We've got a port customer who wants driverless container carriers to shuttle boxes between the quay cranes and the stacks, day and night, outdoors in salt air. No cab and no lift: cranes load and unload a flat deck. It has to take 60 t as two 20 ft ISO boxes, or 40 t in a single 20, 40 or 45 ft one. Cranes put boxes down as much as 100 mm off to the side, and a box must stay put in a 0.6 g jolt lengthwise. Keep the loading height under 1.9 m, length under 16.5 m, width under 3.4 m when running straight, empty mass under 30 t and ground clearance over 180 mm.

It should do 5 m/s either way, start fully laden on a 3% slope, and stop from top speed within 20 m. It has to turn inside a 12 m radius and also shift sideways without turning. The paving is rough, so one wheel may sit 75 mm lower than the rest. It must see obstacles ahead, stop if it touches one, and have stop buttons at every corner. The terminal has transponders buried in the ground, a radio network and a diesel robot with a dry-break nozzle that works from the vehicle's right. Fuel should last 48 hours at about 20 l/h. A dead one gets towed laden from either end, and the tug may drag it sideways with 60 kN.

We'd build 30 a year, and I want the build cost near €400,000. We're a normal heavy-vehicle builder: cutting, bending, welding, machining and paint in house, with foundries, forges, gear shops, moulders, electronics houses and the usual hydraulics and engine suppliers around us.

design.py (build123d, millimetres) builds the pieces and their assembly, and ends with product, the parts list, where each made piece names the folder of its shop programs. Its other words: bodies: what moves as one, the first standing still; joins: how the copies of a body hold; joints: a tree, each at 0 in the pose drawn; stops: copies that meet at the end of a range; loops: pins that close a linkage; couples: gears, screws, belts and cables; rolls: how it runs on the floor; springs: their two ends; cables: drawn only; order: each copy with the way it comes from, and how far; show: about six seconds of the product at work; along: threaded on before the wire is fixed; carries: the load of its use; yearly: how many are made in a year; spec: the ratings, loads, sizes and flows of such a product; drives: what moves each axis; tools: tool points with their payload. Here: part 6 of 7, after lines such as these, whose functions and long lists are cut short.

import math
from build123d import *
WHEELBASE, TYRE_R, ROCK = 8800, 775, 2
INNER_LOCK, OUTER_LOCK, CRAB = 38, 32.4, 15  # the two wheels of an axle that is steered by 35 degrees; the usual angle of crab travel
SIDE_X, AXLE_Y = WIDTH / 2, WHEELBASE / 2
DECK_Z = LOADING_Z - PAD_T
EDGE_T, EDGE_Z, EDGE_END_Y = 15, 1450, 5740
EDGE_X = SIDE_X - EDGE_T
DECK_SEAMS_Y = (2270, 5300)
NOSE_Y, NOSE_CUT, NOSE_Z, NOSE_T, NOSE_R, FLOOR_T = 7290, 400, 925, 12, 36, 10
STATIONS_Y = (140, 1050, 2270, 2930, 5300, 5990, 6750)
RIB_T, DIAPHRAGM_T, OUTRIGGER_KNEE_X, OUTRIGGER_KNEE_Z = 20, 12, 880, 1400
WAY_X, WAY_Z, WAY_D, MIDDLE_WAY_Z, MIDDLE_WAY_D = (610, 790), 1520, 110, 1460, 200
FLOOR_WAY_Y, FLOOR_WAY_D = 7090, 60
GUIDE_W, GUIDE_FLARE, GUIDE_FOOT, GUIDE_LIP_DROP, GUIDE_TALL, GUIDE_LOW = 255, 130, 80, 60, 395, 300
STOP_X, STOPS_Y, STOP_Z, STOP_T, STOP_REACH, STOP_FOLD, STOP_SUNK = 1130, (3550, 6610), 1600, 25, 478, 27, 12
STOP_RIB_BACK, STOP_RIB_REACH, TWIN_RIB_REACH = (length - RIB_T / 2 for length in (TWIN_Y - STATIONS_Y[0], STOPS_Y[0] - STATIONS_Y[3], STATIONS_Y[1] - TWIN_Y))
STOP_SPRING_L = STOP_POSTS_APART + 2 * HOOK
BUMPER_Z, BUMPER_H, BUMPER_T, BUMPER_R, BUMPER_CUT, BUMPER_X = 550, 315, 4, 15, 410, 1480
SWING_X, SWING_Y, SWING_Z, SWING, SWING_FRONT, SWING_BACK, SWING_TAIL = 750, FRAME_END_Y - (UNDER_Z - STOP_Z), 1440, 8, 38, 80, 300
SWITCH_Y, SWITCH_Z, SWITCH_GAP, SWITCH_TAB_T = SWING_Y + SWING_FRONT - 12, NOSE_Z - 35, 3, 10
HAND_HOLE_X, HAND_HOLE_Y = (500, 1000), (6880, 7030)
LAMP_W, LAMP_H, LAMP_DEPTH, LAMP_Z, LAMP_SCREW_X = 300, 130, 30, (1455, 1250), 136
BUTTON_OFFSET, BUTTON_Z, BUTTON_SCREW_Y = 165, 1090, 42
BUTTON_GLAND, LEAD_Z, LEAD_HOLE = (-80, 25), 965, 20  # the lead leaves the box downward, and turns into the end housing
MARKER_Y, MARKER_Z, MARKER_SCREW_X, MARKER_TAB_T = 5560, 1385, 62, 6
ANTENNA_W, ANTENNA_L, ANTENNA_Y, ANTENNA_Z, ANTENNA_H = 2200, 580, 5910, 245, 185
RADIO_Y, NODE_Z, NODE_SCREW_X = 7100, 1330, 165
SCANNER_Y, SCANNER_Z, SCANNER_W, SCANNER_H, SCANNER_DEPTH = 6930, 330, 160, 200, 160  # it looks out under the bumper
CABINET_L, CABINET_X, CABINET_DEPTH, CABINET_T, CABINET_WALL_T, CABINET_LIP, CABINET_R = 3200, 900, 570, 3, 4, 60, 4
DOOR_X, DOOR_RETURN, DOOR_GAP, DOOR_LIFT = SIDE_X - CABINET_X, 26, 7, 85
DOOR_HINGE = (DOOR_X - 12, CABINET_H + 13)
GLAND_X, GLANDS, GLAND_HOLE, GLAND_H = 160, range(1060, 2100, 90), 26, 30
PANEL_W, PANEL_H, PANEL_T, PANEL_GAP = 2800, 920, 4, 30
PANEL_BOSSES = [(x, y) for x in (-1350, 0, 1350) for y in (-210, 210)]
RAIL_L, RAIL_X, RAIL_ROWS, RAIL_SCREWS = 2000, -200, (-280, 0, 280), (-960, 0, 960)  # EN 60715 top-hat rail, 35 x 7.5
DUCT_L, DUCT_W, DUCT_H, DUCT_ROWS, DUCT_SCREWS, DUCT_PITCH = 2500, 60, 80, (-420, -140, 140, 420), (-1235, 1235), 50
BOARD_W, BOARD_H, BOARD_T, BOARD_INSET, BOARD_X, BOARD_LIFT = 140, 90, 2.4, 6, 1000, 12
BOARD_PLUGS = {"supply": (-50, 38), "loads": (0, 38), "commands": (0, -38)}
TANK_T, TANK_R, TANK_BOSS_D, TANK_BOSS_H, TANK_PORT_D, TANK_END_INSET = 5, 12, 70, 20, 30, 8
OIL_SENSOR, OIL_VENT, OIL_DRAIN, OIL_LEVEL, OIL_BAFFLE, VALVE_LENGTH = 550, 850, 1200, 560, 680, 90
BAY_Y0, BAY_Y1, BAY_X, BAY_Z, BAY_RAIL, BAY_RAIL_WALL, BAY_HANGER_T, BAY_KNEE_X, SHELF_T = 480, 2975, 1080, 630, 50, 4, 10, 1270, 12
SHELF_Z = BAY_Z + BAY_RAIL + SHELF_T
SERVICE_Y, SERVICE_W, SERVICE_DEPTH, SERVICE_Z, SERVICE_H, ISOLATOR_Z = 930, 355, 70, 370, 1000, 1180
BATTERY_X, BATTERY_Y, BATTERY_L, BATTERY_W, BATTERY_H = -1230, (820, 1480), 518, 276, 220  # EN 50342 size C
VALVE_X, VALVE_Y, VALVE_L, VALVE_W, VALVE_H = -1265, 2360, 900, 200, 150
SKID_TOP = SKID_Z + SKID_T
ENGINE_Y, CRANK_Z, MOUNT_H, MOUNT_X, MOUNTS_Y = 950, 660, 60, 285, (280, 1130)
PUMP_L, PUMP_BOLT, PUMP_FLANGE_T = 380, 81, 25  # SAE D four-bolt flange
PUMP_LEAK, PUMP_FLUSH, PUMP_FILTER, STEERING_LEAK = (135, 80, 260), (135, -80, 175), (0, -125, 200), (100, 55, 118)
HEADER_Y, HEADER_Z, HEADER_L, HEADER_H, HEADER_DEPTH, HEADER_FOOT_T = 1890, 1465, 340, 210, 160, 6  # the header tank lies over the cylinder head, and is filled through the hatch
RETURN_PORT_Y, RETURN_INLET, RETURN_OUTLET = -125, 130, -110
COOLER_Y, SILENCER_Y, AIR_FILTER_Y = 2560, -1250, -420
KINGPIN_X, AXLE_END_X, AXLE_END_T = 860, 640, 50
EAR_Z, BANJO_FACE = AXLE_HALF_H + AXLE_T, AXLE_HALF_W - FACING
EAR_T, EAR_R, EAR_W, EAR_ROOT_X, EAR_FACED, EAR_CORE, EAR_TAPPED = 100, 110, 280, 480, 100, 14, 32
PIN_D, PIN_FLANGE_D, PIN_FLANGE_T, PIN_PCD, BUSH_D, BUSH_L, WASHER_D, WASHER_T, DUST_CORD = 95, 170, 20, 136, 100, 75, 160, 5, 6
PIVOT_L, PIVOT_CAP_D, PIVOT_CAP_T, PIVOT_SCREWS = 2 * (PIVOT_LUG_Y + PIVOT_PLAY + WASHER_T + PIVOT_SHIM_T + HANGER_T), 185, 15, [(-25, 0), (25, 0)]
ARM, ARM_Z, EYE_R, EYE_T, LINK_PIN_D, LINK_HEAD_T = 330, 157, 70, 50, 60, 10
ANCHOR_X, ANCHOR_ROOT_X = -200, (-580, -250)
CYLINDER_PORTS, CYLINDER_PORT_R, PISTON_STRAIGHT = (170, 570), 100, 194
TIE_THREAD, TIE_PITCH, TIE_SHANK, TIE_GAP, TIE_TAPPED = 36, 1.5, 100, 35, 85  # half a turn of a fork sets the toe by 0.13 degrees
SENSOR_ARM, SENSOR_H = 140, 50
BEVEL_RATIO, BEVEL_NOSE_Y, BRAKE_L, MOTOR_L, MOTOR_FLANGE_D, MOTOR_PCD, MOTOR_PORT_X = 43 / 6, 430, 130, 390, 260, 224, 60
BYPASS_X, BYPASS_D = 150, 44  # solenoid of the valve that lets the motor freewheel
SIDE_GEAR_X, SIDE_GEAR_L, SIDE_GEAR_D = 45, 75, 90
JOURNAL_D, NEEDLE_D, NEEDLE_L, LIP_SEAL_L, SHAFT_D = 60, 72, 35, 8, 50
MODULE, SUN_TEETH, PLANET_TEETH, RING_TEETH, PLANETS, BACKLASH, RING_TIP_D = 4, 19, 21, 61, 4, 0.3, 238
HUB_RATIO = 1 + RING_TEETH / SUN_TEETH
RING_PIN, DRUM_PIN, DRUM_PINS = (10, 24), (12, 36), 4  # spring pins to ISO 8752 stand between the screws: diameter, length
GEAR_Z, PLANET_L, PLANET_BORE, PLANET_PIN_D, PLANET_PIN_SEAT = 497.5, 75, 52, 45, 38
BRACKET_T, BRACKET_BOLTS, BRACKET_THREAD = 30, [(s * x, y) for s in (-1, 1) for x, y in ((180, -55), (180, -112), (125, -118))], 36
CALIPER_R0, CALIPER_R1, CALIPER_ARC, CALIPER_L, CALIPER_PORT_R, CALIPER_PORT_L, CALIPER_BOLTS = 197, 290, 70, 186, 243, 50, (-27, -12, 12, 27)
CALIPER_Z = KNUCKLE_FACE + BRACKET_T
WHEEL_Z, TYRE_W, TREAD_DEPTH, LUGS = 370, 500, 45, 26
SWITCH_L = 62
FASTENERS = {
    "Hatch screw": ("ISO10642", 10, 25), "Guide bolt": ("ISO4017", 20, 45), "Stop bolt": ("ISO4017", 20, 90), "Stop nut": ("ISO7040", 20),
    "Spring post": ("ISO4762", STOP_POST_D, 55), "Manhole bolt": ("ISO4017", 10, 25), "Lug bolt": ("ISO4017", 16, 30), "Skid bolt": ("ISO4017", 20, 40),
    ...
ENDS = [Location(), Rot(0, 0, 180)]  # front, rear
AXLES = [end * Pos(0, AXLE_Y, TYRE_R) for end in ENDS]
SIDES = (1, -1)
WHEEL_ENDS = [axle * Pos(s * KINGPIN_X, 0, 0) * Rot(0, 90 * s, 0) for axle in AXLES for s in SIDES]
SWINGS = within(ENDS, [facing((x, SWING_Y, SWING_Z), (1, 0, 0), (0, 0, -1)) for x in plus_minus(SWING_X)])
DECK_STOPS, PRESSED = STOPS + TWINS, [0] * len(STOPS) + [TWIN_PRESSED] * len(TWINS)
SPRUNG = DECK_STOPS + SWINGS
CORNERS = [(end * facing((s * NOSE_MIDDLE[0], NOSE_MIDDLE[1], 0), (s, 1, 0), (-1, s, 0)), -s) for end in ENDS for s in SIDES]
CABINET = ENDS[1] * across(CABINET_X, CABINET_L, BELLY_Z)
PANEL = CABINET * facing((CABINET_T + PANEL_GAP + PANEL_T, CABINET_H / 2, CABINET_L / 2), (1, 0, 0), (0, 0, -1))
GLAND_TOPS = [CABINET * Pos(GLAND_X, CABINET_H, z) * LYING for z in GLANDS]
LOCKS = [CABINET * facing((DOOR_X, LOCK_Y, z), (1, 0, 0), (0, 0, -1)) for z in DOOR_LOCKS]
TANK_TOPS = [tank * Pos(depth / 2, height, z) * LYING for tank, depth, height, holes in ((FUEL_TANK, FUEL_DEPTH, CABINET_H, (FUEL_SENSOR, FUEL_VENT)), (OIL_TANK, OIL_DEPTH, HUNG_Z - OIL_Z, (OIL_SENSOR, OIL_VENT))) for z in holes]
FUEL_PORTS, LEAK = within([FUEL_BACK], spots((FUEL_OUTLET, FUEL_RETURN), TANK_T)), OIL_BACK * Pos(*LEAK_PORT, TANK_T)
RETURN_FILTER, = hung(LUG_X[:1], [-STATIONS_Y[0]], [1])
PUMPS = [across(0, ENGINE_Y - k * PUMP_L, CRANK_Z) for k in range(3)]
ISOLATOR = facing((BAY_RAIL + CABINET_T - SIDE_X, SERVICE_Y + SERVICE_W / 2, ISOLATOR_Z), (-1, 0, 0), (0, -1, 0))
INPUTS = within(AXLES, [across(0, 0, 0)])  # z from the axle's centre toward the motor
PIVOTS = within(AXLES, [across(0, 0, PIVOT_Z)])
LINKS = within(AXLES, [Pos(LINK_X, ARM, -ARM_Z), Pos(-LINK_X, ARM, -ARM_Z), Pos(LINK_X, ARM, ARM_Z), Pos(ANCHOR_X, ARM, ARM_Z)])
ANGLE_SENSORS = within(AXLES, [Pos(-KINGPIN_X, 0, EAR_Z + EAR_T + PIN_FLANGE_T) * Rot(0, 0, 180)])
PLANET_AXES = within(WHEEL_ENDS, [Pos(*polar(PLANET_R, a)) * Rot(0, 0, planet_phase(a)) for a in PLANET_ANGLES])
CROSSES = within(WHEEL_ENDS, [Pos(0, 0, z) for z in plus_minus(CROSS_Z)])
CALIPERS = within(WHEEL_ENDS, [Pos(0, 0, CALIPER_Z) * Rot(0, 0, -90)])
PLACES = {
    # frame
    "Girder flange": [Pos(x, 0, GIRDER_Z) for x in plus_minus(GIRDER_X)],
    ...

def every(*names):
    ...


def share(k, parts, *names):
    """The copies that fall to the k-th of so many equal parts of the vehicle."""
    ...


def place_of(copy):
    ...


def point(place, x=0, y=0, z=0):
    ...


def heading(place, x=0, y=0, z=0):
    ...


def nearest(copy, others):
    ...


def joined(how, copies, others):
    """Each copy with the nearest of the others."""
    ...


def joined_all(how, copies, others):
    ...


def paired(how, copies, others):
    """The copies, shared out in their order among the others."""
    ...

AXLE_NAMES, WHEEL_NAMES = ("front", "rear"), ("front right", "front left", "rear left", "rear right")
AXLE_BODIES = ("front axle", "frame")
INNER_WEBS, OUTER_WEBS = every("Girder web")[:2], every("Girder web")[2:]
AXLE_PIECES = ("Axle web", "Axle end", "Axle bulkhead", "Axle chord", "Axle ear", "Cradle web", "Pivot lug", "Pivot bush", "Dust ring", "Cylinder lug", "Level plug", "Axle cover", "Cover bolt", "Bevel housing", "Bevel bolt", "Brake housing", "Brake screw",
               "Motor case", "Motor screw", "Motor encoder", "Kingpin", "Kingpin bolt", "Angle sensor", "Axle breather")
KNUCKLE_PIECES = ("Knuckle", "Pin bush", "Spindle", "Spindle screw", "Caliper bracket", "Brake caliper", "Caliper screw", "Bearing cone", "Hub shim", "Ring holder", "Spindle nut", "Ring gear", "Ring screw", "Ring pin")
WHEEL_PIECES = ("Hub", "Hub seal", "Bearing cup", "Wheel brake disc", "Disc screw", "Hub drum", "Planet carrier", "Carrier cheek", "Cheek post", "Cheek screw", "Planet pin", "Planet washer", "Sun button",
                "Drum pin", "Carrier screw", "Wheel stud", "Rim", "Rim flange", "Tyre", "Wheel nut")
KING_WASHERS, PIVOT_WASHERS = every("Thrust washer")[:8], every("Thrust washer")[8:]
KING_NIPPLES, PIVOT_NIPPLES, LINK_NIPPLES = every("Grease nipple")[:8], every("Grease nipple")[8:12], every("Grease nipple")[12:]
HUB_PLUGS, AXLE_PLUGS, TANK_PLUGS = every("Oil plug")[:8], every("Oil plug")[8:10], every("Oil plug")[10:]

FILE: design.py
FUEL_LUGS, OIL_LUGS, FUEL_BOSSES, OIL_BOSSES = every("Hanger lug")[:4], every("Hanger lug")[4:], every("Tank boss")[:5], every("Tank boss")[5:]
STOP_RIBS, SWING_LUGS = every("Stop rib", "Twin rib"), every("Stop lug", "Bumper lug")
(CABINET_BOSSES, HEADER_BOSSES), (CABINET_SCREWS, HEADER_FIXINGS) = ((all_[:len(PANEL_BOSSES)], all_[len(PANEL_BOSSES):]) for all_ in (every("Panel boss"), every("Panel screw")))
POST_FEET, POST_CAPS = every("Jacking foot")[:4], every("Jacking foot")[4:]
RAIL_DEVICES = (every("Power supply", "Breaker bank", "Safety relay", "Valve amplifier"), every("Navigation computer", "Gyro", "Radio modem", "Vehicle PLC"), every("Terminal strip"))
bodies, joints, loops, couples, stops, drives, springs = {"frame": ["Girder flange-1"]}, [], [], [], [], [], []


def hinge(name, on, members, place, axis=(0, 0, 1), **more):
    """A body of that name, on a joint of that name."""
    bodies[name] = members
    joints.append({"name": name, "type": "hinge", "on": on, "moves": name, "at": point(place), "axis": heading(place, *axis), **more})


def slide(name, on, members, place, axis, **more):
    hinge(name, on, members, place, axis, type="slide", **more)


def link_pin(k):
    return share(k, len(LINKS), "Link pin", "Keeper", "Keeper bolt") + [LINK_NIPPLES[k]]


def sprung(k, body):
    """Hooks the k-th spring to a stop or a bumper's arm, and gives the post and nut that move with it."""
    spring = f"Stop spring-{k + 1}"
    springs.append({"copy": spring, "from": [body, point(place_of(spring))], "to": ["frame", point(place_of(spring), z=STOP_SPRING_L)]})
    return [f"Spring post-{2 * k + 1}", f"Post nut-{2 * k + 1}"]


def outriggers_by(copy, *offsets):
    """Those on the same side that lie so far along the copy's x."""
    places = [Vector(point(place_of(copy), offset)) for offset in offsets]
    return [rib for rib in every("Outrigger", "Stop bearer") for at in places if place_of(rib).position.X * at.X > 0 and abs(place_of(rib).position.Y - at.Y) < 2 * RIB_T]


def decks_over(copy):
    y = place_of(copy).position.Y
    spans = zip(("Middle deck-1", f"Axle deck-{1 + (y < 0)}", f"End deck-{1 + (y < 0)}"), (0, *DECK_SEAMS_Y), (*DECK_SEAMS_Y, NOSE_Y))
    return [deck for deck, y0, y1 in spans if y0 - RIB_T <= abs(y) <= y1 + RIB_T]


hinge("front axle", "frame", share(0, 2, *AXLE_PIECES) + PIVOT_NIPPLES[:2] + KING_WASHERS[:4] + ["Eye bearing-4", "Switch nut-1", AXLE_PLUGS[0]]
      + every("Needle bearing")[0:4:2] + every("Shaft seal")[0:4:2], PIVOTS[0], range=[-ROCK, ROCK], holds_by="load")  # the ground sets it
stops += [{"joint": "front axle", "at": s * ROCK, "between": ["Axle chord-1", buffer]} for s, buffer in zip(SIDES, every("Rock buffer"))]

for a, (end, axle, carrier) in enumerate(zip(AXLE_NAMES, AXLES, AXLE_BODIES)):
    steering, follower, crown, rotor, tie, barrel_, rod = (f"{end} {part}" for part in ("steering", "second knuckle", "wheel drive", "motor", "tie rod", "cylinder", "piston"))
    for w, knuckle in ((2 * a, steering), (2 * a + 1, follower)):
        side, place = WHEEL_NAMES[w], WHEEL_ENDS[w]
        wheel, sun, outer, coupler, inner, gear, shaft = (f"{side} {part}" for part in ("wheel", "sun", "outer cross", "coupler", "inner cross", "side gear", "shaft"))
        eyes = [f"Eye bearing-{4 * a + k}" for k in ((1, 3) if knuckle == steering else (2,))]
        members = share(w, 4, *KNUCKLE_PIECES) + KING_NIPPLES[2 * w:2 * w + 2] + eyes + [f"Needle bearing-{2 * w + 2}", f"Shaft seal-{2 * w + 2}"]
        hinge(knuckle, carrier, members + share(a, 2, "Sensor stud", "Stud nut") * (knuckle == follower), Pos(place.position), **({"range": [-INNER_LOCK, OUTER_LOCK]} if knuckle == steering else {}))
        hinge(wheel, knuckle, share(w, 4, *WHEEL_PIECES) + HUB_PLUGS[2 * w:2 * w + 2], Pos(point(place, z=WHEEL_Z)), (-1, 0, 0))
        hinge(sun, knuckle, share(w, 4, "Sun gear", "Outer shaft"), Pos(place.position), (-1, 0, 0))
        hinge(outer, sun, [f"Joint cross-{2 * w + 1}"], CROSSES[2 * w], (1, 0, 0))
        hinge(coupler, outer, share(w, 4, "Joint coupler"), CROSSES[2 * w], (0, 1, 0))
        hinge(inner, coupler, [f"Joint cross-{2 * w + 2}"], CROSSES[2 * w + 1], (0, 1, 0))
        hinge(shaft, inner, share(w, 4, "Inner shaft"), CROSSES[2 * w + 1], (1, 0, 0))
        slide(gear, shaft, share(w, 4, "Side gear"), place_of(f"Side gear-{w + 1}"), (0, 0, 1))
        loops.append({"between": [gear, crown], "at": point(place, z=SIDE_GEAR_X + SIDE_GEAR_L / 2 - KINGPIN_X), "axis": [1, 0, 0]})
        loops.append({"between": [carrier, shaft], "type": "slot", "at": point(place_of(f"Needle bearing-{2 * w + 1}"), z=NEEDLE_L / 2), "axis": [0, 0, 1], "along": [1, 0, 0]})
        for p in range(PLANETS * w, PLANETS * (w + 1)):
            planet = f"{side} planet {p % PLANETS + 1}"
            hinge(planet, wheel, [f"Planet gear-{p + 1}", f"Planet bearing-{p + 1}"], Pos(point(PLANET_AXES[p], z=GEAR_Z)), (-1, 0, 0))
            couples.append({"follows": planet, "drive": wheel, "ratio": -RING_TEETH / PLANET_TEETH, "between": [f"Planet gear-{p + 1}", f"Ring gear-{w + 1}"]})
        couples.append({"follows": sun, "drive": wheel, "ratio": HUB_RATIO, "between": [f"Sun gear-{w + 1}", f"Planet gear-{PLANETS * w + 1}"]})
    hinge(crown, carrier, share(a, 2, "Crown wheel"), Pos(axle.position), (-1, 0, 0))
    hinge(rotor, carrier, share(a, 2, "Bevel pinion", "Brake discs", "Motor rotor"), INPUTS[a])
    couples.append({"follows": crown, "drive": f"{WHEEL_NAMES[2 * a]} sun", "ratio": 1, "between": [f"Crown wheel-{a + 1}", f"Side gear-{2 * a + 1}"], "unit": True})
    couples.append({"follows": rotor, "drive": crown, "ratio": BEVEL_RATIO, "between": [f"Bevel pinion-{a + 1}", f"Crown wheel-{a + 1}"], "unit": True})
    # 160 cm3 at 330 and 400 bar through 43:6; the hubs add 80:19, for 11.4 kN m at each wheel. Swivelled back to 105 cm3, the motor reaches 6 m/s
    drives.append({"joint": crown, "by": share(a, 2, "Motor case", "Motor rotor"), "rated": 5400, "peak": 6550, "speed": 1870, "brake": True})
    hinge(tie, steering, share(a, 2, "Tie rod", "Tie rod nut", "Tie rod fork") + link_pin(4 * a) + link_pin(4 * a + 1), LINKS[4 * a])
    hinge(barrel_, carrier, share(a, 2, "Cylinder barrel") + link_pin(4 * a + 3), LINKS[4 * a + 3])
    slide(rod, barrel_, share(a, 2, "Cylinder rod") + link_pin(4 * a + 2), LINKS[4 * a + 2], (1, 0, 0))
    hinge(f"{end} angle sensor", carrier, share(a, 2, "Sensor lever"), ANGLE_SENSORS[a])
    loops += [{"between": [tie, follower], "at": point(LINKS[4 * a + 1]), "axis": [0, 0, 1]}, {"between": [rod, steering], "at": point(LINKS[4 * a + 2]), "axis": [0, 0, 1]},
              {"between": [f"{end} angle sensor", follower], "at": point(ANGLE_SENSORS[a], SENSOR_ARM, 0, SENSOR_H + 3), "axis": [0, 0, 1]}]
    # the rod side gives 48 and 60 kN m at 200 and 250 bar, on the arm at the inner lock; the piston meets its ends just beyond the lock
    drives.append({"joint": steering, "by": share(a, 2, "Cylinder barrel", "Cylinder rod"), "rated": 45000, "peak": 56000, "speed": 20})
    bumper, first = f"{end} bumper", len(DECK_STOPS) + 2 * a
    hinge(bumper, "frame", share(a, 2, "Bumper bar", "Bumper rib", "Bumper arm") + sprung(first, bumper) + sprung(first + 1, bumper), SWINGS[2 * a], (0, 0, -1), range=[0, SWING])
    stops += [{"joint": bumper, "at": at, "between": [f"Bumper arm-{2 * a + 1}", other]} for at, other in ((0, f"End floor-{a + 1}"), (SWING, f"Bumper stop-{2 * a + 1}"))]

# The crane sets the box on its pads, and lifts it off
slide("box", "frame", every("Container", "Container door", "Container rod"), place_of("Container-1"), (0, 0, 1), range=[0, GUIDE_TALL], loose=True)
for k, (place, pressed) in enumerate(zip(DECK_STOPS, PRESSED)):
    stop = f"{WHEEL_NAMES[2 * (place.position.Y < 0) + k % 2]} {'twin' if pressed else ('inner', 'outer')[k // 2 % 2]} stop"
    limits = [round(at - pressed, 2) for at in (0, STOP_FOLD)]
    hinge(stop, "frame", [f"End stop-{k + 1}", *sprung(k, stop)], place, (0, 0, -1), range=limits)
    stops += [{"joint": stop, "at": at, "between": [f"End stop-{k + 1}", *decks_over(f"End stop-{k + 1}")]} for at in limits]

hinge("door", "frame", every("Cabinet door", "Door rail", "Door rib", "Door seal", "Hinge eye half", "Lock body", "Lock nut", "Stay bracket") + every("Stay screw")[1::2], CABINET * Pos(*DOOR_HINGE),
      range=[0, DOOR_LIFT], after={"lock 1": 90, "lock 2": 90}, holds_by=["Stay tube-1", "Stay rod-1"])
stops += [{"joint": "door", "at": 0, "between": ["Door seal-1", "Door sill-1"]}, {"joint": "door", "at": DOOR_LIFT, "between": ["Stay rod-1", "Stay tube-1"]}]
for k in (1, 2):
    hinge(f"lock {k}", "door", share(k - 1, 2, "Lock plug", "Lock tongue", "Tongue screw"), LOCKS[k - 1], holds_by=[f"Lock plug-{k}", f"Lock body-{k}"])
    hinge(f"stay {k}", "frame", [f"Stay tube-{k}"], place_of(f"Stay tube-{k}"))
    slide(f"stay rod {k}", f"stay {k}", [f"Stay rod-{k}"], place_of(f"Stay rod-{k}"), (1, 0, 0))
    loops.append({"between": [f"stay rod {k}", "door"], "at": point(place_of(f"Stay rod-{k}")), "axis": [0, 1, 0]})

# All welds are MAG fillet or butt welds; those of the tanks, the axle housings and the door frame run all round and are tight.
# The tow gussets are welded to the girder flanges through their full thickness.
# The flanges of the axle covers, bevel drives, spindles, drums and carriers are closed with liquid sealant
joins = [
    *joined("weld", every("Girder web"), every("Girder flange")), *joined_all("weld", every("Cross plate", "Axle hanger"), INNER_WEBS),
    *[join for others in (INNER_WEBS, OUTER_WEBS, every("Girder flange")) for join in joined("weld", every("Diaphragm"), others)],
    *joined_all("weld", every("Middle deck", "Axle deck", "End deck"), INNER_WEBS), *[[rib, deck, "weld"] for rib in every("Outrigger", "Stop bearer", "Cross plate") for deck in decks_over(rib)],
    *joined_all("weld", ["Middle deck-1"], every("Axle deck")), *paired("weld", every("Axle deck"), every("End deck")),
    *joined("weld", every("Outrigger", "Stop bearer"), OUTER_WEBS), *joined("weld", every("Edge flange", "Stop bearer"), every("Edge beam")),
    *[[copy, nearest(copy, every("Edge beam" if abs(place_of(copy).position.Y) < EDGE_END_Y else "Skirt")), "weld"] for copy in every("Outrigger")],
    *joined("weld", every("Skirt"), every("Edge beam")), *joined("weld", every("Jacking post"), every("Skirt")), *joined("weld", every("Tow lug", "Tow gusset"), every("Girder flange")),
    *paired("weld", every("Tow gusset"), every("Tow lug")), *paired("weld", POST_FEET, every("Jacking post")), *paired("weld", POST_CAPS, every("Jacking post")), *joined("weld", every("Jacking foot"), every("Skirt")), *joined("weld", POST_CAPS, every("Outrigger")),
    *joined_all("weld", every("End plate", "Middle deck", "Axle deck", "End deck"), OUTER_WEBS), *joined_all("weld", every("Middle deck", "Axle deck"), every("Edge beam")),
    *paired("weld", every("End floor"), every("End plate")), *paired("weld", every("End bulkhead"), every("End floor")), *paired("weld", every("End deck"), every("End plate")), *paired("weld", every("Skirt"), every("End deck")),
    *joined_all("weld", every("Hatch ledge", "Middle pad"), ["Middle deck-1"]), *joined("weld", every("Corner pad", "Antenna post"), every("End deck")),
    *joined("weld", every("Short pad"), every("Axle deck")), *[[lug, *decks_over(lug), "weld"] for lug in STOP_RIBS + every("Spring lug")], *joined("weld", SWING_LUGS, every("End plate")),
    *[[rib, outrigger, "weld"] for name, reach in (("Stop rib", STOP_RIB_REACH), ("Twin rib", TWIN_RIB_REACH)) for rib in every(name) for outrigger in outriggers_by(rib, -STOP_RIB_BACK, reach)],
    *joined("weld", every("Pedestal"), every("Girder flange")),
    *paired("weld", every("Pedestal plate"), every("Pedestal")), *joined("weld", every("Axle seat"), every("Pedestal plate")), *paired("weld", every("Antenna foot"), every("Antenna post")),
    *joined("weld", every("Marker tab", "Beam tab"), every("Edge beam")), *joined("weld", every("Switch tab", "Scanner bracket"), every("End floor")), *joined_all("weld", every("Hatch handle"), ["Hatch-1"]),
    *paired("weld", every("Bay hanger"), ["Middle deck-1", "Axle deck-1"]), *joined_all("weld", every("Bay rail"), every("Bay hanger", "Shelf")), ["Service panel-1", "Bay rail-1", "weld"],
    *joined("weld", every("Bay hanger"), [rib for rib in STOP_RIBS if place_of(rib).position.X < -STOP_X and place_of(rib).position.Y > 0]), *joined_all("weld", every("Bay hanger"), ["Shelf-1"]),
    *joined_all("weld", ["Bay brace-1"], ["Bay hanger-1", *outriggers_by("Bay brace-1", STATIONS_Y[0] - BAY_Y0)]),
    *joined_all("weld", every("Battery stop"), ["Shelf-1"]),
    *paired("weld", every("Corner guide"), every("Corner base")), *paired("weld", every("Middle guide"), every("Middle base")), *paired("weld", every("Short guide", "End guide"), every("Short base")),
    *paired("weld", every("Tall rib")[:12], every("Corner guide")), *paired("weld", every("Tall rib")[12:], every("Short guide", "End guide")), *paired("weld", every("Low rib"), every("Middle guide")),
    *paired("weld", every("Tall rib")[:12], every("Corner base")), *paired("weld", every("Tall rib")[12:], every("Short base")), *paired("weld", every("Low rib"), every("Middle base")),
    *paired("weld", every("Bumper rib"), every("Bumper bar")), *paired("weld", every("Bumper arm"), every("Bumper bar")),
    *[join for a in (0, 1) for join in joined_all("weld", share(a, 2, "Bumper arm"), share(a, 2, "Bumper rib"))],
    *joined_all("weld", every("Cabinet wall", "Door sill", "Hinge pin half", "Cabinet hanger") + CABINET_BOSSES, ["Cabinet shell-1"]), *joined_all("weld", HEADER_BOSSES, INNER_WEBS[:1]),
    *paired("weld", every("Door jamb"), every("Cabinet wall")), *paired("weld", every("Stay pad"), every("Cabinet wall")), *joined_all("weld", every("Door jamb"), every("Door sill")),
    *joined_all("weld", every("Door rail", "Door rib", "Hinge eye half", "Stay bracket"), ["Cabinet door-1"]), *joined_all("weld", every("Door rib", "Stay bracket"), ["Door rail-1"]),
    *joined_all("glue", every("Door seal"), ["Cabinet door-1"]),
    # The devices snap on their rails by sprung feet
    *[[device, rail, "clamp"] for row, rail in zip(RAIL_DEVICES, every("DIN rail")) for device in row],
    *joined_all("weld", every("Fuel baffle", "Fuel tank end", "Fuel tank back", "Fuel filler") + FUEL_LUGS + FUEL_BOSSES[:3], ["Fuel tank shell-1"]),
    *joined_all("weld", every("Oil baffle", "Oil tank end", "Oil tank back") + OIL_LUGS + OIL_BOSSES[:3], ["Oil tank shell-1"]),
    *joined_all("weld", every("Fuel baffle", "Fuel tank end") + FUEL_BOSSES[3:], ["Fuel tank back-1"]), *paired("weld", every("Manhole ring"), every("Fuel tank end", "Oil tank end")),
    *joined_all("weld", every("Oil baffle", "Oil tank end", "Small valve", "Large valve") + OIL_BOSSES[5:], ["Oil tank back-1"]), *paired("weld", OIL_BOSSES[3:5], every("Oil tank end")),
    *joined_all("weld", every("Skid rail", "Skid post"), ["Skid plate-1"]), *paired("weld", every("Skid head"), every("Skid post")),
    *[join for a in (0, 1) for join in joined_all("weld", share(a, 2, "Axle end", "Axle bulkhead", "Axle chord"), share(a, 2, "Axle web"))],
    *[join for a in (0, 1) for join in joined_all("weld", share(a, 2, "Axle end"), share(a, 2, "Axle chord"))],
    *[[ear, f"Axle chord-{2 * (k // 4) + 1 + (place_of(ear).position.Z < TYRE_R)}", "weld"] for k, ear in enumerate(every("Axle ear"))], *paired("weld", every("Axle ear"), every("Axle end")),
    *paired("weld", every("Cradle web"), every("Axle chord")[::2]), *[join for a in (0, 1) for join in joined_all("weld", share(a, 2, "Pivot lug"), share(a, 2, "Cradle web"))],
    *paired("weld", every("Cylinder lug"), every("Axle web")[::2]), *paired("press", every("Pin bush"), every("Knuckle")), *paired("press", every("Pivot bush"), every("Pivot lug")),
    *paired("press", every("Eye bearing"), ["Knuckle-1", "Knuckle-2", "Knuckle-1", "Cylinder lug-1", "Knuckle-3", "Knuckle-4", "Knuckle-3", "Cylinder lug-2"]),
    *[join for name in ("Needle bearing", "Shaft seal") for join in paired("press", every(name)[::2], every("Axle end")) + paired("press", every(name)[1::2], every("Spindle"))],
    *paired("press", every("Bearing cup"), every("Hub")), *paired("press", every("Hub seal"), every("Hub")), *paired("press", every("Planet bearing"), every("Planet gear")),
    *paired("press", every("Planet pin"), every("Planet carrier")), *paired("press", every("Sun button"), every("Planet carrier")),
    *paired("press", every("Planet pin"), every("Carrier cheek")), *paired("press", every("Ring pin"), every("Ring gear")), *paired("press", every("Drum pin"), every("Hub drum")),
    *joined("press", every("Way grommet"), every("Outrigger")), *joined("press", every("Middle grommet")[::2], every("Cross plate")), *paired("press", every("Middle grommet")[1::2], every("End bulkhead")),
    *paired("press", every("Floor grommet"), every("End floor")), *paired("press", every("Lead grommet"), every("End plate")), *paired("glue", every("Battery cushion"), every("Battery strap")),
]

UP, DOWN = (0, 0, 1), (0, 0, -1)


def put(copies, way, travel):
    return [{"put": list(copies), "from": list(way), "travel": travel}]


def led(copies, *moves):
    """One after the other, each along these moves, which are counted from its place outward."""
    return [{"put": [copy], "path": [list(move) for move in moves]} for copy in copies]


def axially(copies, travel, way=UP):
    """Each copy comes along its own axis; those that come the same way share a step."""
    ways = {}
    for copy in copies:
        ways.setdefault(tuple(heading(place_of(copy), *way)), []).append(copy)
    return [step for direction, together in ways.items() for step in put(together, direction, travel)]


def screwed(copies):
    lengths = [FASTENERS[copy.rpartition("-")[0]][-1] for copy in copies]
    return axially(copies, max(lengths) + 5)


def tucked(copies, *moves):
    """Screws that are first brought in sideways."""
    return [step for copy in copies for length in [FASTENERS[copy.rpartition("-")[0]][-1] + 5]
            for step in led([copy], [round(v * length, 2) for v in heading(place_of(copy), z=1)], *moves)]


def from_the_sides(copies, travel=700, *moves):
    return [step for copy in copies for step in tucked([copy], (math.copysign(travel, place_of(copy).position.X), 0, 0), *moves)]


def group(name, first, steps, way, travel):
    """Built aside on its first piece, then brought in as one."""
    return [{"group": name, "steps": [{"put": [first]}, *steps]}, *put([f"@{name}"], way, travel)]


def guide_steps(guide, base, its_ribs, bolts):
    outward = [round(400 * v) for v in heading(place_of(guide), x=1)]
    return group(guide, base, put(its_ribs, UP, 60) + put([guide], heading(place_of(guide), x=-1, y=1), 400), UP, 500) + tucked(bolts, outward)

def wheel_end_steps(w):
    mine, out = lambda *names: share(w, 4, *names), heading(WHEEL_ENDS[w], z=1)
    inward, name = [-v for v in out], WHEEL_NAMES[w]
    needles, seals, cones, cups, washers, screws = (mine(part) for part in ("Needle bearing", "Shaft seal", "Bearing cone", "Bearing cup", "Planet washer", "Caliper screw"))
    eyes = [f"Eye bearing-{2 * w + k}" for k in ((1, 3) if w % 2 == 0 else (0,))]
    eye_steps = [step for eye in eyes for step in put([eye], UP if place_of(eye).position.Z > TYRE_R else DOWN, 70)]
    planets = [step for gear, bearing in zip(mine("Planet gear"), mine("Planet bearing")) for step in group(gear.lower(), gear, put([bearing], out, 90), inward, 120)]
    thrust = [step for washer, ring in zip(KING_WASHERS[2 * w:2 * w + 2], mine("Dust ring")) for step in group(ring.lower(), washer, put([ring], UP, 20), out, 260)]
    hub = [*put([cones[0], cups[0]], inward, 100), *put(mine("Hub seal"), inward, 40), *put([cones[1], cups[1]], out, 100), *put(mine("Wheel stud"), out, 60),
           *put(mine("Wheel brake disc"), inward, 120), *screwed(mine("Disc screw"))]
    carrier = [*put(mine("Sun button", "Planet pin"), inward, 60), *put(washers[::2], inward, 120), *planets, *put(washers[1::2], inward, 40), *put(mine("Sun gear", "Cheek post"), inward, 120),
               *put(mine("Carrier cheek"), inward, 40), *screwed(mine("Cheek screw")), *put(HUB_PLUGS[2 * w:2 * w + 2], out, 30)]
    return [
        *put(needles[:1], out, 60), *put(seals[:1], out, 30), *put(mine("Inner shaft", "Joint cross", "Joint coupler", "Outer shaft"), out, 1000),
        *group(f"{name} knuckle", *mine("Knuckle"), axially(mine("Pin bush"), 90) + axially(KING_NIPPLES[2 * w:2 * w + 2], 20) + eye_steps, out, 750), *thrust,
        *axially(mine("Kingpin"), 190), *screwed(mine("Kingpin bolt")),
        *group(f"{name} spindle", *mine("Spindle"), put(needles[1:], inward, 60) + put(seals[1:], inward, 30), out, 440), *screwed(mine("Spindle screw")),
        *put(mine("Caliper bracket"), out, 420), *screwed(screws[:len(BRACKET_BOLTS)]), *group(f"{name} hub", *mine("Hub"), hub, out, 360),
        *put(mine("Brake caliper"), heading(CALIPERS[w], x=1), 150), *screwed(screws[len(BRACKET_BOLTS):]),
        *put(mine("Hub shim"), out, 210), *group(f"{name} ring", *mine("Ring holder"), put(mine("Ring gear"), out, 30) + put(mine("Ring pin"), inward, 30) + screwed(mine("Ring screw")), out, 210),
        *put(mine("Spindle nut"), out, 130), *put(mine("Drum pin")[:DRUM_PINS], out, 30), *put(mine("Hub drum"), out, 130),
        *group(f"{name} carrier", *mine("Planet carrier"), carrier, out, 130), *put(mine("Drum pin")[DRUM_PINS:], out, 50), *screwed(mine("Carrier screw")),
    ]


def axle_steps(a):
    mine, out = lambda *names: share(a, 2, *names), heading(AXLES[a], y=1)
    inward = [-v for v in out]
    webs, chords, ears = mine("Axle web"), mine("Axle chord"), mine("Axle ear")
    steps = [
        *put(mine("Axle bulkhead"), inward, 50), *put(webs[1:], inward, 50), *put(chords[:1], UP, 100), *put(chords[1:], DOWN, 100), *axially(mine("Axle end"), 50), *axially(ears, 200, (1, 0, 0)),
        *put(mine("Cradle web"), UP, 50), *put(mine("Pivot lug"), UP, 220), *put(mine("Cylinder lug"), out, 50), *screwed(mine("Level plug")), *axially(mine("Pivot bush"), 120), *put([f"Eye bearing-{4 * a + 4}"], UP, 70),
        *axially([*PIVOT_NIPPLES[2 * a:2 * a + 2], AXLE_PLUGS[a]], 25), *axially(mine("Axle breather"), 240),
        *put(mine("Bevel housing", "Bevel pinion", "Crown wheel", "Side gear"), inward, 400), *screwed(mine("Bevel bolt")), *put(mine("Axle cover"), out, 60), *screwed(mine("Cover bolt")),
        *put(mine("Brake housing", "Brake discs"), inward, 100), *axially(mine("Brake screw"), 160), *put(mine("Motor case", "Motor rotor"), inward, 100),
        *from_the_sides(mine("Motor screw")), *axially(mine("Motor encoder"), 60), *axially([f"Switch nut-{a + 1}"], 30),
        *wheel_end_steps(2 * a), *wheel_end_steps(2 * a + 1),
        *group(f"{AXLE_NAMES[a]} tie rod", *mine("Tie rod"), axially(mine("Tie rod nut"), 30) + axially(mine("Tie rod fork"), TIE_SHANK, (1, 0, 0)), out, 200), *put(mine("Cylinder barrel", "Cylinder rod"), out, 250),
        *put(mine("Link pin"), UP, 125), *put(LINK_NIPPLES[4 * a:4 * a + 4], UP, 20), *put(mine("Keeper"), DOWN, 30), *screwed(mine("Keeper bolt")),
        *put(mine("Angle sensor", "Sensor lever"), UP, 40), *put(mine("Stud nut"), UP, 20), *put(mine("Sensor stud"), UP, 220),
        *put(PIVOT_WASHERS[2 * a:2 * a + 2], UP, 200), *put(mine("Pivot shim"), UP, 200),
    ]
    back, away = [(PIVOT_L + 20) * v for v in inward], [(0, 0, -90), (1800, 0, 0)]
    return [*group(f"{AXLE_NAMES[a]} axle", webs[0], steps, DOWN, 1300), *led(mine("Pivot pin", "Pivot cap"), back, *away), *tucked(mine("Pivot bolt"), [300 * v for v in inward], *away)]


RIGHT, LEFT = (1, 0, 0), (-1, 0, 0)
frame_steps = [
    {"put": ["Girder flange-1"]}, *put(INNER_WEBS[:1], UP, 50), *put(every("Cross plate", "Axle hanger") + HEADER_BOSSES, LEFT, 50),
    *group("left girder", "Girder flange-2", put(INNER_WEBS[1:], UP, 50), LEFT, 100), *put(every("Diaphragm"), UP, 500), *put(OUTER_WEBS, UP, 500),
    *axially(every("Outrigger", "Stop bearer"), 50, RIGHT), *axially(every("Edge beam"), 50), *put(every("Edge flange"), DOWN, 50), *put(every("Skirt"), DOWN, 1500),
    *put(POST_CAPS, DOWN, 1300), *put(every("Jacking post"), DOWN, 1300), *put(POST_FEET, DOWN, 50), *axially(every("End plate"), 450, (0, 1, 0)),
    *axially(SWING_LUGS, 600, (1, 0, 0)), *put(every("End bulkhead"), DOWN, 1500), *put(every("End floor"), DOWN, 800),
    *group("middle deck", "Middle deck-1", put(["Hatch ledge-1"], DOWN, 50), UP, 50), *put(every("Axle deck"), UP, 50), *put(every("End deck"), UP, 50), *put(every("Corner pad", "Short pad", "Middle pad"), UP, 50),
    *put(STOP_RIBS, DOWN, 600), *put(every("Pedestal", "Antenna post", "Marker tab", "Beam tab", "Bay hanger", "Tow lug", "Switch tab", "Scanner bracket", "Spring lug"), DOWN, 600),
    *put(every("Pedestal plate", "Antenna foot", "Bay rail"), DOWN, 100), *put(every("Axle seat"), DOWN, 50), *put(every("Service panel", "Bay brace", "Tow gusset"), DOWN, 800),
    *group("shelf", "Shelf-1", put(every("Battery stop"), UP, 30), RIGHT, 450),
]
pack_steps = [
    *put(every("Skid rail"), DOWN, 50), *put(every("Skid post"), UP, 50), *put(every("Skid head"), UP, 50), *put(every("Engine mount"), UP, 30), *put(["Engine-1"], UP, 1200), *screwed(every("Mount bolt")),
    *[step for k, pump in enumerate(every("Travel pump", "Steering pump")) for step in axially([pump], 50) + from_the_sides(share(k, 3, "Pump bolt"), 150, (0, 0, 900))],
    *put(every("Cooler", "Silencer", "Air filter"), UP, 900), *from_the_sides(every("Foot bolt")), *put(every("Oil filter")[2:], DOWN, 300),
]
panel_steps = [
    *put(every("DIN rail", "Cable duct", "Board spacer"), LEFT, 30), *screwed(every("Rail screw")), *put(["Output board-1"], LEFT, 30), *screwed(every("Board screw")),
    *[step for row in RAIL_DEVICES for step in led(row[::-1], (0, RAIL_L + 400, 0))],
]
door_steps = [
    *put(["Door rail-1"], RIGHT, 50), *put(every("Door rib", "Stay bracket"), RIGHT, 50), *put(every("Door seal"), RIGHT, 50),
    *put(every("Lock body", "Lock plug"), LEFT, 60), *put(every("Lock nut"), RIGHT, 50), *put(every("Lock tongue"), RIGHT, 20),
    *screwed(every("Tongue screw")), *put(every("Stay tube", "Stay rod"), RIGHT, 100), *put(every("Stay boss"), RIGHT, 100), *axially(every("Stay screw"), 28),
]
cabinet_steps = [
    *axially(["Cabinet wall-1"], 30, DOWN), *axially(["Cabinet wall-2"], 30), *put(CABINET_BOSSES + every("Stay pad"), LEFT, 600), *put(every("Cabinet hanger"), (1, 0, 1), 100),
    *put(every("Door sill"), LEFT, 50), *put(every("Door jamb"), LEFT, 50),
    *group("mounting plate", "Mounting plate-1", panel_steps, LEFT, 600), *screwed(CABINET_SCREWS), *put(every("Cable gland"), UP, 30), *led(every("Gland nut"), (0, 0, -100), (-600, 0, 0)),
    {"group": "door", "steps": [{"put": ["Cabinet door-1"]}, *door_steps]}, *led(["@door"], (0, 0, 20), (-200, 0, 0)),
    *put(every("Hinge pin half", "Hinge eye half"), UP, 50), *screwed(every("Boss screw")),
]
bay_steps = [
    *led(["Isolator-1"], (500, 0, 0), (0, 0, -1200)), *screwed(every("Isolator screw")), *led(every("Battery", "Valve block"), (0, 0, 15), (450, 0, 0), (0, 0, -700)),
    *[{"group": f"strap {k}", "steps": [{"put": [f"Battery strap-{k}"]}, *put([f"Battery cushion-{k}"], DOWN, 260)]} for k in (1, 2)],
    *led(["@strap 1", "@strap 2"], (0, 0, 250), (400, 0, 0), (0, 0, -950)), *tucked(every("Strap bolt", "Valve bolt"), (400, 0, 0), (0, 0, -800)),
    *led(every("Accumulator"), (0, 0, 30), (-500, 0, 0)), *put(every("Oil filter")[:2], DOWN, 45),
]


def spring_steps(k):
    """A stop comes from below, after its spring; bolt and spring of a bumper's arm come through a hand hole in the floor."""
    mine = lambda *names: share(k, len(SPRUNG), *names)
    (bolt,), (nut_,), springs_, posts = mine("Stop bolt"), mine("Stop nut"), mine("Stop spring", "Post nut"), mine("Spring post")
    if k < len(DECK_STOPS):
        spring, tail_nut, lug_nut = springs_
        past_shelf = [(0, 0, -260), (-math.copysign(250, SPRUNG[k].position.X), 0, 0), (0, 0, -1000)] if PRESSED[k] else [(0, 0, -450)]
        return [*put([spring, lug_nut], DOWN, 100), *tucked(posts[1:], *past_shelf), *led([f"End stop-{k + 1}"], *past_shelf),
                *tucked([bolt], [150 * v for v in heading(SPRUNG[k], x=1)], (0, 0, -300)), *axially([nut_], 35), *put([tail_nut], DOWN, 100), *screwed(posts[:1])]
    way, past_lug = math.copysign(1, SPRUNG[k].position.Y), [95 * v for v in heading(SPRUNG[k], z=1)]
    from_pivot, from_tail = ([(0, way * (sum(HAND_HOLE_Y) / 2 - y), 0), (0, 0, -700)] for y in (SWING_Y, SWING_Y - SWING_TAIL))
    return [*tucked([bolt], past_lug, *from_pivot), *led([nut_], [35 * v for v in heading(place_of(nut_), z=1)], *from_pivot), *led(springs_, *from_tail),
            *tucked(posts[:1], past_lug, *from_tail), *tucked(posts[1:], *from_tail)]


def manhole_steps(k):
    return [step for name in ("Manhole ring", "Manhole gasket", "Manhole cover", "Manhole bolt") for step in axially(share(k, 2, name), 30)]


fuel_steps = [
    *put(every("Fuel baffle", "Fuel tank end"), LEFT, 350), *put(["Fuel tank back-1"], LEFT, 30), *put(["Fuel filler-1"], RIGHT, 140), *put(FUEL_LUGS, UP, 30), *axially(FUEL_BOSSES, 30), *manhole_steps(0),
    *axially(["Level sensor-1", "Breather-1", "Fuel cock-1", "Hose union-1", TANK_PLUGS[0]], 30),
]
oil_steps = [
    *put(every("Oil baffle", "Oil tank end"), LEFT, 520), *put(["Oil tank back-1"], LEFT, 30), *put(OIL_LUGS, UP, 30), *axially(OIL_BOSSES + every("Small valve", "Large valve"), 30), *manhole_steps(1),
    *axially(["Level sensor-2", "Breather-2", *every("Hose union", "Fill coupling", "Sight glass")[1:], TANK_PLUGS[1]], 30),
]
# Each weldment is bored and painted before bushes or bought parts go into it; hoses and cables are laid before the wheels go on.
order = [
    *frame_steps, *axially(every("Way grommet", "Middle grommet", "Floor grommet", "Lead grommet"), 40), *put(every("Rock buffer"), DOWN, 30), *axle_steps(0), *axle_steps(1),
    *put(["Header tank-1"], DOWN, 600), *screwed(HEADER_FIXINGS), *bay_steps, *group("power pack", "Skid plate-1", pack_steps, DOWN, 1400), *screwed(every("Skid bolt")),
    *[step for k in range(len(DECK_STOPS)) for step in spring_steps(k)],
    *group("fuel tank", "Fuel tank shell-1", fuel_steps, DOWN, 1400), *group("oil tank", "Oil tank shell-1", oil_steps, DOWN, 1400),
    *group("cabinet", "Cabinet shell-1", cabinet_steps, DOWN, 1400), *put(["Return filter-1"], DOWN, 800),
    *[step for bolt in every("Lug bolt") for step in tucked([bolt], (0, 0, -100), (math.copysign(600, place_of(bolt).position.X), 0, 0))],
    *axially(every("Bus node"), 120), *screwed(every("Node screw")), *put(every("Transponder antenna"), DOWN, 300), *screwed(every("Antenna bolt")), *axially(every("Bumper switch"), 70),
    *axially(every("Switch nut")[2:], 60), *axially(every("Scanner"), 50), *screwed(every("Scanner screw")),
    *[step for a in (0, 1) for inward in [heading(ENDS[a], y=-1)]
      for step in group(f"{AXLE_NAMES[a]} bumper", f"Bumper bar-{a + 1}", put(share(a, 2, "Bumper rib"), inward, 450) + put(share(a, 2, "Bumper arm"), inward, 450), DOWN, 700)],
    *[step for k in range(len(DECK_STOPS), len(SPRUNG)) for step in spring_steps(k)], *put(every("Bumper stop"), DOWN, 20), *screwed(every("Bumper bolt")),
    *[step for w in range(4) for step in put(share(w, 4, "Lamp housing", "Amber lens", "Red lens", "Clear lens", "Stop button box", "Stop button head"), heading(CORNERS[w][0], z=1), 50)],
    *screwed(every("Lamp screw")), *axially(every("Side marker", "Radio antenna"), 40), *screwed(every("Marker screw")), *screwed(every("Radio screw")),
    *group("hatch", "Hatch-1", put(every("Hatch handle"), UP, 30), UP, 30), *screwed(every("Hatch screw")),
    *[step for w in range(4) for step in put(share(w, 4, "Rim", "Rim flange", "Tyre"), heading(WHEEL_ENDS[w], z=1), 700)], *axially(every("Wheel nut"), 35),
    *[step for k in range(4) for step in guide_steps(f"Corner guide-{k + 1}", f"Corner base-{k + 1}", every("Tall rib")[3 * k:3 * k + 3], every("Guide bolt")[4 * k:4 * k + 4])],
    *[step for k, guide in enumerate(every("Short guide", "End guide")) for step in guide_steps(guide, f"Short base-{k + 1}", every("Tall rib")[12 + 2 * k:14 + 2 * k], every("Guide bolt")[24 + 2 * k:26 + 2 * k])],
    *[step for k in (0, 1) for step in guide_steps(f"Middle guide-{k + 1}", f"Middle base-{k + 1}", share(k, 2, "Low rib"), every("Guide bolt")[16 + 4 * k:20 + 4 * k])],
    *put(every("Container", "Container door", "Container rod"), UP, 600),
]


def line(d, finish, *corners, start="frame", carried=1):
    """A cable or hose through these corners, bent to three diameters. So many of its first corners ride on the body start."""
    points = [Vector(*corner) for corner in corners]
    ways = [(b - a).normalized() for a, b in zip(points, points[1:])]
    stations = [(0, points[0], ways[0])]
    for k, (before, after) in enumerate(zip(ways, ways[1:]), 1):
        reach = 3.2 * d * math.tan(math.radians(before.get_angle(after)) / 2)
        stations += [(k, points[k] - before * reach, before), (k, points[k] + after * reach, after)]
    stations.append((len(ways), points[-1], ways[-1]))
    return {"d": d, "finish": finish, "through": [[start if k < carried else "frame", [round(v, 2) for v in at], [round(v, 4) for v in way]] for k, at, way in stations]}


def seen_from(place, *corners):
    return [point(place, *corner) for corner in corners]


HOSE, CABLE, PLUS, SIGNAL, EARTH, LAGGED = "black rubber", "#2a2d30 plastic", "red plastic", "#2d4f9a plastic", "green plastic", "stainless steel"
LOW_Z = 1100  # lines cross under the girders and over the axles at this height
NODE_Y, NODE_FACE_Y, NODE_BOTTOM = STATIONS_Y[5] + 60, STATIONS_Y[5] + RIB_T / 2 + 100, NODE_Z - 80
MOTOR_Y = AXLE_Y - BEVEL_NOSE_Y - BRAKE_L
VALVE_FACE_X, VALVE_PORT_Z, HOSE_X, TANK_LANE_X = VALVE_X + VALVE_W / 2, SHELF_Z + 70, 580, 650


def end_cables(a):
    """From the bus node of one end to what it feeds, and the motor's cable on to its bypass valve."""
    end, axle = ENDS[a], AXLE_BODIES[a]

    def to_node(d, x, *corners, **more):
        return line(d, CABLE, *seen_from(end, *corners, (x, corners[-1][1], LOW_Z), (x, NODE_Y, LOW_Z), (x, NODE_Y, NODE_BOTTOM)), **more)

    def into_housing(x, z):
        return [(x, NODE_FACE_Y, NODE_Z + z), (x, NODE_Y + 250, NODE_Z + z), (x, NODE_Y + 500, MIDDLE_WAY_Z + z)]

    sensor_z, scanner_y = TYRE_R + EAR_Z + EAR_T + PIN_FLANGE_T + 25, SCANNER_Y + 50
    found = [
        to_node(7, -60, (55 - KINGPIN_X, AXLE_Y, sensor_z), (-760, AXLE_Y, sensor_z), (-680, AXLE_Y, sensor_z + 30), (-540, AXLE_Y, sensor_z + 30), (-500, AXLE_Y + 220, sensor_z), (-400, AXLE_Y + 680, sensor_z),
                start=axle, carried=3),
        line(6, CABLE, *seen_from(place_of(f"Motor case-{a + 1}"), (25, 135, 235), (BYPASS_X, 135, 235), (BYPASS_X, BYPASS_D / 2, 235)), start=axle, carried=3),
        to_node(7, -90, (-80 - SWITCH_L, MOTOR_Y - 230, TYRE_R), (-250, MOTOR_Y - 230, TYRE_R), (-250, MOTOR_Y - 230, LOW_Z + 25), (-250, AXLE_Y + 740, LOW_Z + 25), start=axle),
        *(to_node(6, s * 120, (s * EDGE_X, MARKER_Y, MARKER_Z), (s * 560, MARKER_Y, MARKER_Z), (s * 560, MARKER_Y, LOW_Z)) for s in SIDES),
        line(12, CABLE, *seen_from(end, (0, NODE_Y, ANTENNA_Z + ANTENNA_H + 50), (0, NODE_Y, NODE_BOTTOM))),
        line(8, CABLE, *seen_from(end, *into_housing(0, 20), (0, FLOOR_WAY_Y, MIDDLE_WAY_Z + 20), (0, FLOOR_WAY_Y, BUMPER_Z + 100), (0, scanner_y, BUMPER_Z + 100), (0, scanner_y, SCANNER_Z + SCANNER_H))),
    ]
    for s, (corner, out) in zip(SIDES, CORNERS):
        plug_x = s * (SWING_X - STOP_T / 2 - SWITCH_GAP - SWITCH_L)
        found.append(line(6, CABLE, *seen_from(end, *into_housing(s * 12, 20), (s * 12, FLOOR_WAY_Y, MIDDLE_WAY_Z + 20), (s * 12, FLOOR_WAY_Y, SWITCH_Z), (s * 600, FLOOR_WAY_Y, SWITCH_Z), (s * 600, SWITCH_Y, SWITCH_Z), (plug_x, SWITCH_Y, SWITCH_Z))))
        lamps = [seen_from(corner, (0, NOSE_Z + 30, -behind), (0, z, -behind), (0, z, 0)) for z, behind in zip(LAMP_Z, (170, 130))]
        offset, (drop, off_plate) = out * BUTTON_OFFSET, BUTTON_GLAND
        button = seen_from(corner, (offset, LEAD_Z, -90), (offset, LEAD_Z, off_plate), (offset, BUTTON_Z + drop, off_plate))
        for k, last in enumerate((*lamps, button)):
            x, (_, y, floor_z) = s * (30 + 15 * k), last[0]
            found.append(line(8, CABLE, *seen_from(end, *into_housing(x, -20), (x, y, MIDDLE_WAY_Z - 20), (x, y, floor_z), *last)))
    return found


def to_lane(gland, lane_x, aside=0, z=WAY_Z):
    """From the terminals, through a gland in the cabinet's roof, to a lane under the deck."""
    x, y, _ = point(GLAND_TOPS[gland], aside)
    terminal_x, _, terminal_z = point(PANEL, 0, RAIL_ROWS[2] - 2 * aside, 55)
    return [(terminal_x, y, terminal_z), (x, y, terminal_z), (x, y, z), (lane_x, y, z)]


def from_cabinet(gland, d, finish, lane_x, *corners, aside=0, z=WAY_Z):
    return line(d, finish, *to_lane(gland, lane_x, aside, z), *corners)


def trunks(a):
    """To one end: the bus node's trunk, the cable of the motor's two solenoids, and the coaxial cable from the modem to the antenna."""
    way, (trunk, solenoid, coax) = SIDES[a], ((4, 5, 6), (3, 2, 1))[a]
    x, y = -WAY_X[0], way * NODE_Y
    found = [from_cabinet(trunk, 14, CABLE, x, (x, y, WAY_Z), (x, y, LOW_Z), (-210, y, LOW_Z), (-210, y, NODE_Z), (-150, y, NODE_Z))]
    x, y, z = -WAY_X[0] - 20, way * (MOTOR_Y - 90), TYRE_R + 135
    corners = [(0, way * (MOTOR_Y - 170), z), (0, y, z), (0, y, LOW_Z + 40), (-440, y, LOW_Z + 40), (-520, way * 3350, LOW_Z + 40), (x, way * 3350, WAY_Z)]
    found.append(line(8, CABLE, *corners, *to_lane(solenoid, x)[::-1], start=AXLE_BODIES[a]))
    x, y, z, along_panel = -WAY_X[0] - 38, way * (NODE_Y + 150), MIDDLE_WAY_Z + 60, CABINET_L / 2 - GLANDS[coax]
    inside = seen_from(PANEL, (-350, 20 * way, 110), (-350, 20 * way, 190), (along_panel, 20 * way, 190), (along_panel, 400, 190), (along_panel, 460, GLAND_X - CABINET_T - PANEL_GAP - PANEL_T))
    corners = [(x, y, WAY_Z), (x, y, LOW_Z), (-120, y, LOW_Z), (-120, y, z), (0, way * (NODE_Y + 500), z), (0, way * RADIO_Y, z), (0, way * RADIO_Y, DECK_Z - 22)]
    return [*found, line(10, CABLE, *inside, *to_lane(coax, x)[2:], *corners)]


def lane(k):
    return -WAY_X[1] + 18 * k


def branch(gland, d, finish, k, y, z, x):
    """Along a lane, down, and across to a plug."""
    return from_cabinet(gland, d, finish, lane(k), (lane(k), y, WAY_Z), (lane(k), y, z), (x, y, z))


def post(battery, x, rise=0):
    return BATTERY_X + x, BATTERY_Y[battery] + 215, SHELF_Z + BATTERY_H + 20 + rise


def panel_wire(k, row, x, other_row, other_x):
    """Between two devices, through the duct over the lower of them."""
    def edge(r, at, toward):
        heights = {0: {-1000: 125, -950: 125, -350: 110, -250: 110}, 1: {-1000: 160, -950: 160, -900: 160, -800: 160, -550: 110, -500: 110}, 2: {}}
        return RAIL_ROWS[r] + toward * heights[r].get(at, (85 if at < 0 else 100, 130, 70)[r]) / 2

    way, z = math.copysign(1, other_row - row), 20 + 3 * (k % 5)
    duct = DUCT_ROWS[min(row, other_row) + 1] - 18 + 6 * (k % 7)
    first, last = (x, edge(row, x, way), z), (other_x, edge(other_row, other_x, 1 if row == other_row else -way), z)
    return line(4, SIGNAL, *seen_from(PANEL, first, *[(x, duct, z), (other_x, duct, z)] * (x != other_x), last))


def board_wire(plug, duct_y, x, y):
    """From a terminal block of the output board, along a duct, to a device."""
    u, v = BOARD_PLUGS[plug]
    z = BOARD_LIFT + BOARD_T + 5
    return line(5, SIGNAL, *seen_from(PANEL, (BOARD_X + u, v + math.copysign(4, v), z), (BOARD_X + u, duct_y, z), (x, duct_y, z), (x, y, z)))


def drain_hoses(a):
    """The oil that a motor flushes out of its loop runs through its pump's case to the cooler."""
    x, y, z = point(ENDS[a], 0, 2980, TYRE_R + 70)
    flush, leak = point(PUMPS[a], *PUMP_FLUSH), point(PUMPS[a], *PUMP_LEAK)
    to_pump = ([(790, y, z), (790, flush[1], z), (790, *flush[1:])], [(500, y, z), (500, y, 500), (500, flush[1], 500), (280, *flush[1:])])[a]
    lane_x, inlet = 700 + 45 * a, (COOLER_Y + 45, leak[2] + 80 * a)
    return [line(26, HOSE, point(ENDS[a], 0, MOTOR_Y - MOTOR_L, z), (x, y, z), *to_pump, flush, start=AXLE_BODIES[a]), line(26, HOSE, leak, (lane_x, *leak[1:]), (lane_x, *inlet), (440, *inlet))]


def axle_hoses(a):
    """Two main hoses to the motor, the case drains of motor and pump, the charge pump's inlet, and the hoses of the wheel brakes, the steering cylinder and the parking brake."""
    end, way, pump_y = ENDS[a], SIDES[a], ENGINE_Y - a * PUMP_L - 230
    hoses = [line(38, HOSE, *seen_from(end, (s * MOTOR_PORT_X, MOTOR_Y - MOTOR_L - 25, TYRE_R), (s * MOTOR_PORT_X, 3050, TYRE_R), (s * HOSE_X, 3050, CRANK_Z)),
                  (way * s * HOSE_X, pump_y, CRANK_Z), (way * s * 145, pump_y, CRANK_Z), start=AXLE_BODIES[a]) for s in SIDES]
    hoses += drain_hoses(a)
    valve, inlet, inlet_x = point(PLACES["Small valve"][a], z=VALVE_LENGTH), point(PUMPS[a], 145, -80, 245), 710 - 55 * a
    hoses.append(line(45, HOSE, valve, (inlet_x, *valve[1:]), (inlet_x, *inlet[1:]), inlet))

    def caliper(s):
        """The hose leaves the knuckle over the kingpin, so that steering only twists it."""
        y, z, x = AXLE_Y - CALIPER_PORT_R, TYRE_R + 475, KINGPIN_X + CALIPER_Z - CALIPER_PORT_L
        corners = [(x, y, TYRE_R), (x - 90, y, TYRE_R), (x - 90, y, z), (KINGPIN_X, AXLE_Y, z), (540, AXLE_Y - 220, z), (540, AXLE_Y - 220, LOW_Z), (400, AXLE_Y - 220, LOW_Z)]
        return 14, [(s * x, y, z) for x, y, z in corners], {"start": f"{AXLE_NAMES[a]} {'steering' if s > 0 else 'second knuckle'}", "carried": 3}

    port_y, port_z, brake_y = AXLE_Y + ARM + CYLINDER_PORT_R, TYRE_R + ARM_Z, AXLE_Y - BEVEL_NOSE_Y - 95
    steering = [(23, [(ANCHOR_X + port, port_y, port_z), (ANCHOR_X + port, port_y + 80, port_z), (ANCHOR_X + port, port_y + 80, LOW_Z), (x, port_y + 80, LOW_Z)], {"start": f"{AXLE_NAMES[a]} cylinder"})
                for port, x in zip(CYLINDER_PORTS, (185, 220))]
    parking = (14, [(MOTOR_FLANGE_D / 2 + 20, brake_y, TYRE_R), (290, brake_y, TYRE_R), (290, brake_y, LOW_Z)], {"start": AXLE_BODIES[a]})
    for k, (d, corners, more) in enumerate((caliper(-1), *steering, parking, caliper(1)), -2):
        x, turn_y, lane_x, valve_y = way * corners[-1][0], way * 3160 - 40 * k, -600 + 40 * way * k, VALVE_Y + way * 300 - 45 * k
        hoses.append(line(d, HOSE, *seen_from(end, *corners), (x, turn_y, LOW_Z), (lane_x, turn_y, LOW_Z), (lane_x, valve_y, LOW_Z), (lane_x, valve_y, VALVE_PORT_Z), (VALVE_FACE_X, valve_y, VALVE_PORT_Z), **more))
    return hoses


ISOLATOR_X, ISOLATOR_Y, _ = point(ISOLATOR, z=-60)
STEERING_PUMP_Y, STARTER_Z, SOLENOID_Z, VALVE_PLUG_Z = ENGINE_Y - 2 * PUMP_L - 170, CRANK_Z + 20, CRANK_Z + 160, SHELF_Z + VALVE_H + 120
FUEL_COCK, FUEL_UNION = point(FUEL_PORTS[0], z=TANK_BOSS_H + VALVE_LENGTH), point(FUEL_PORTS[1], z=TANK_BOSS_H + 45)
SUCTION_VALVE, RETURN_VALVE = (point(valve, z=VALVE_LENGTH) for valve in PLACES["Large valve"])
FILTER_IN, FILTER_OUT = (point(RETURN_FILTER, 0, RETURN_PORT_Y, z) for z in (RETURN_INLET, RETURN_OUTLET))
STEERING_DRAIN, LEAK_UNION = point(PUMPS[2], *STEERING_LEAK), point(LEAK, z=TANK_BOSS_H + 45)
HEADER_END_Y, HEADER_FILL_Z, HEADER_VENT_Z, ENGINE_FRONT_Y = HEADER_Y + HEADER_L / 2, HEADER_Z - 70, HEADER_Z + 70, ENGINE_Y + 1270
FUEL_PLUG, OIL_PLUG = (point(top, z=TANK_BOSS_H + 50) for top in TANK_TOPS[::2])
SENSOR_Y, FAN_Y, FAN_Z, STUD_Z = point(GLAND_TOPS[0])[1], COOLER_Y - 185, SKID_TOP + 395, ISOLATOR_Z - 25
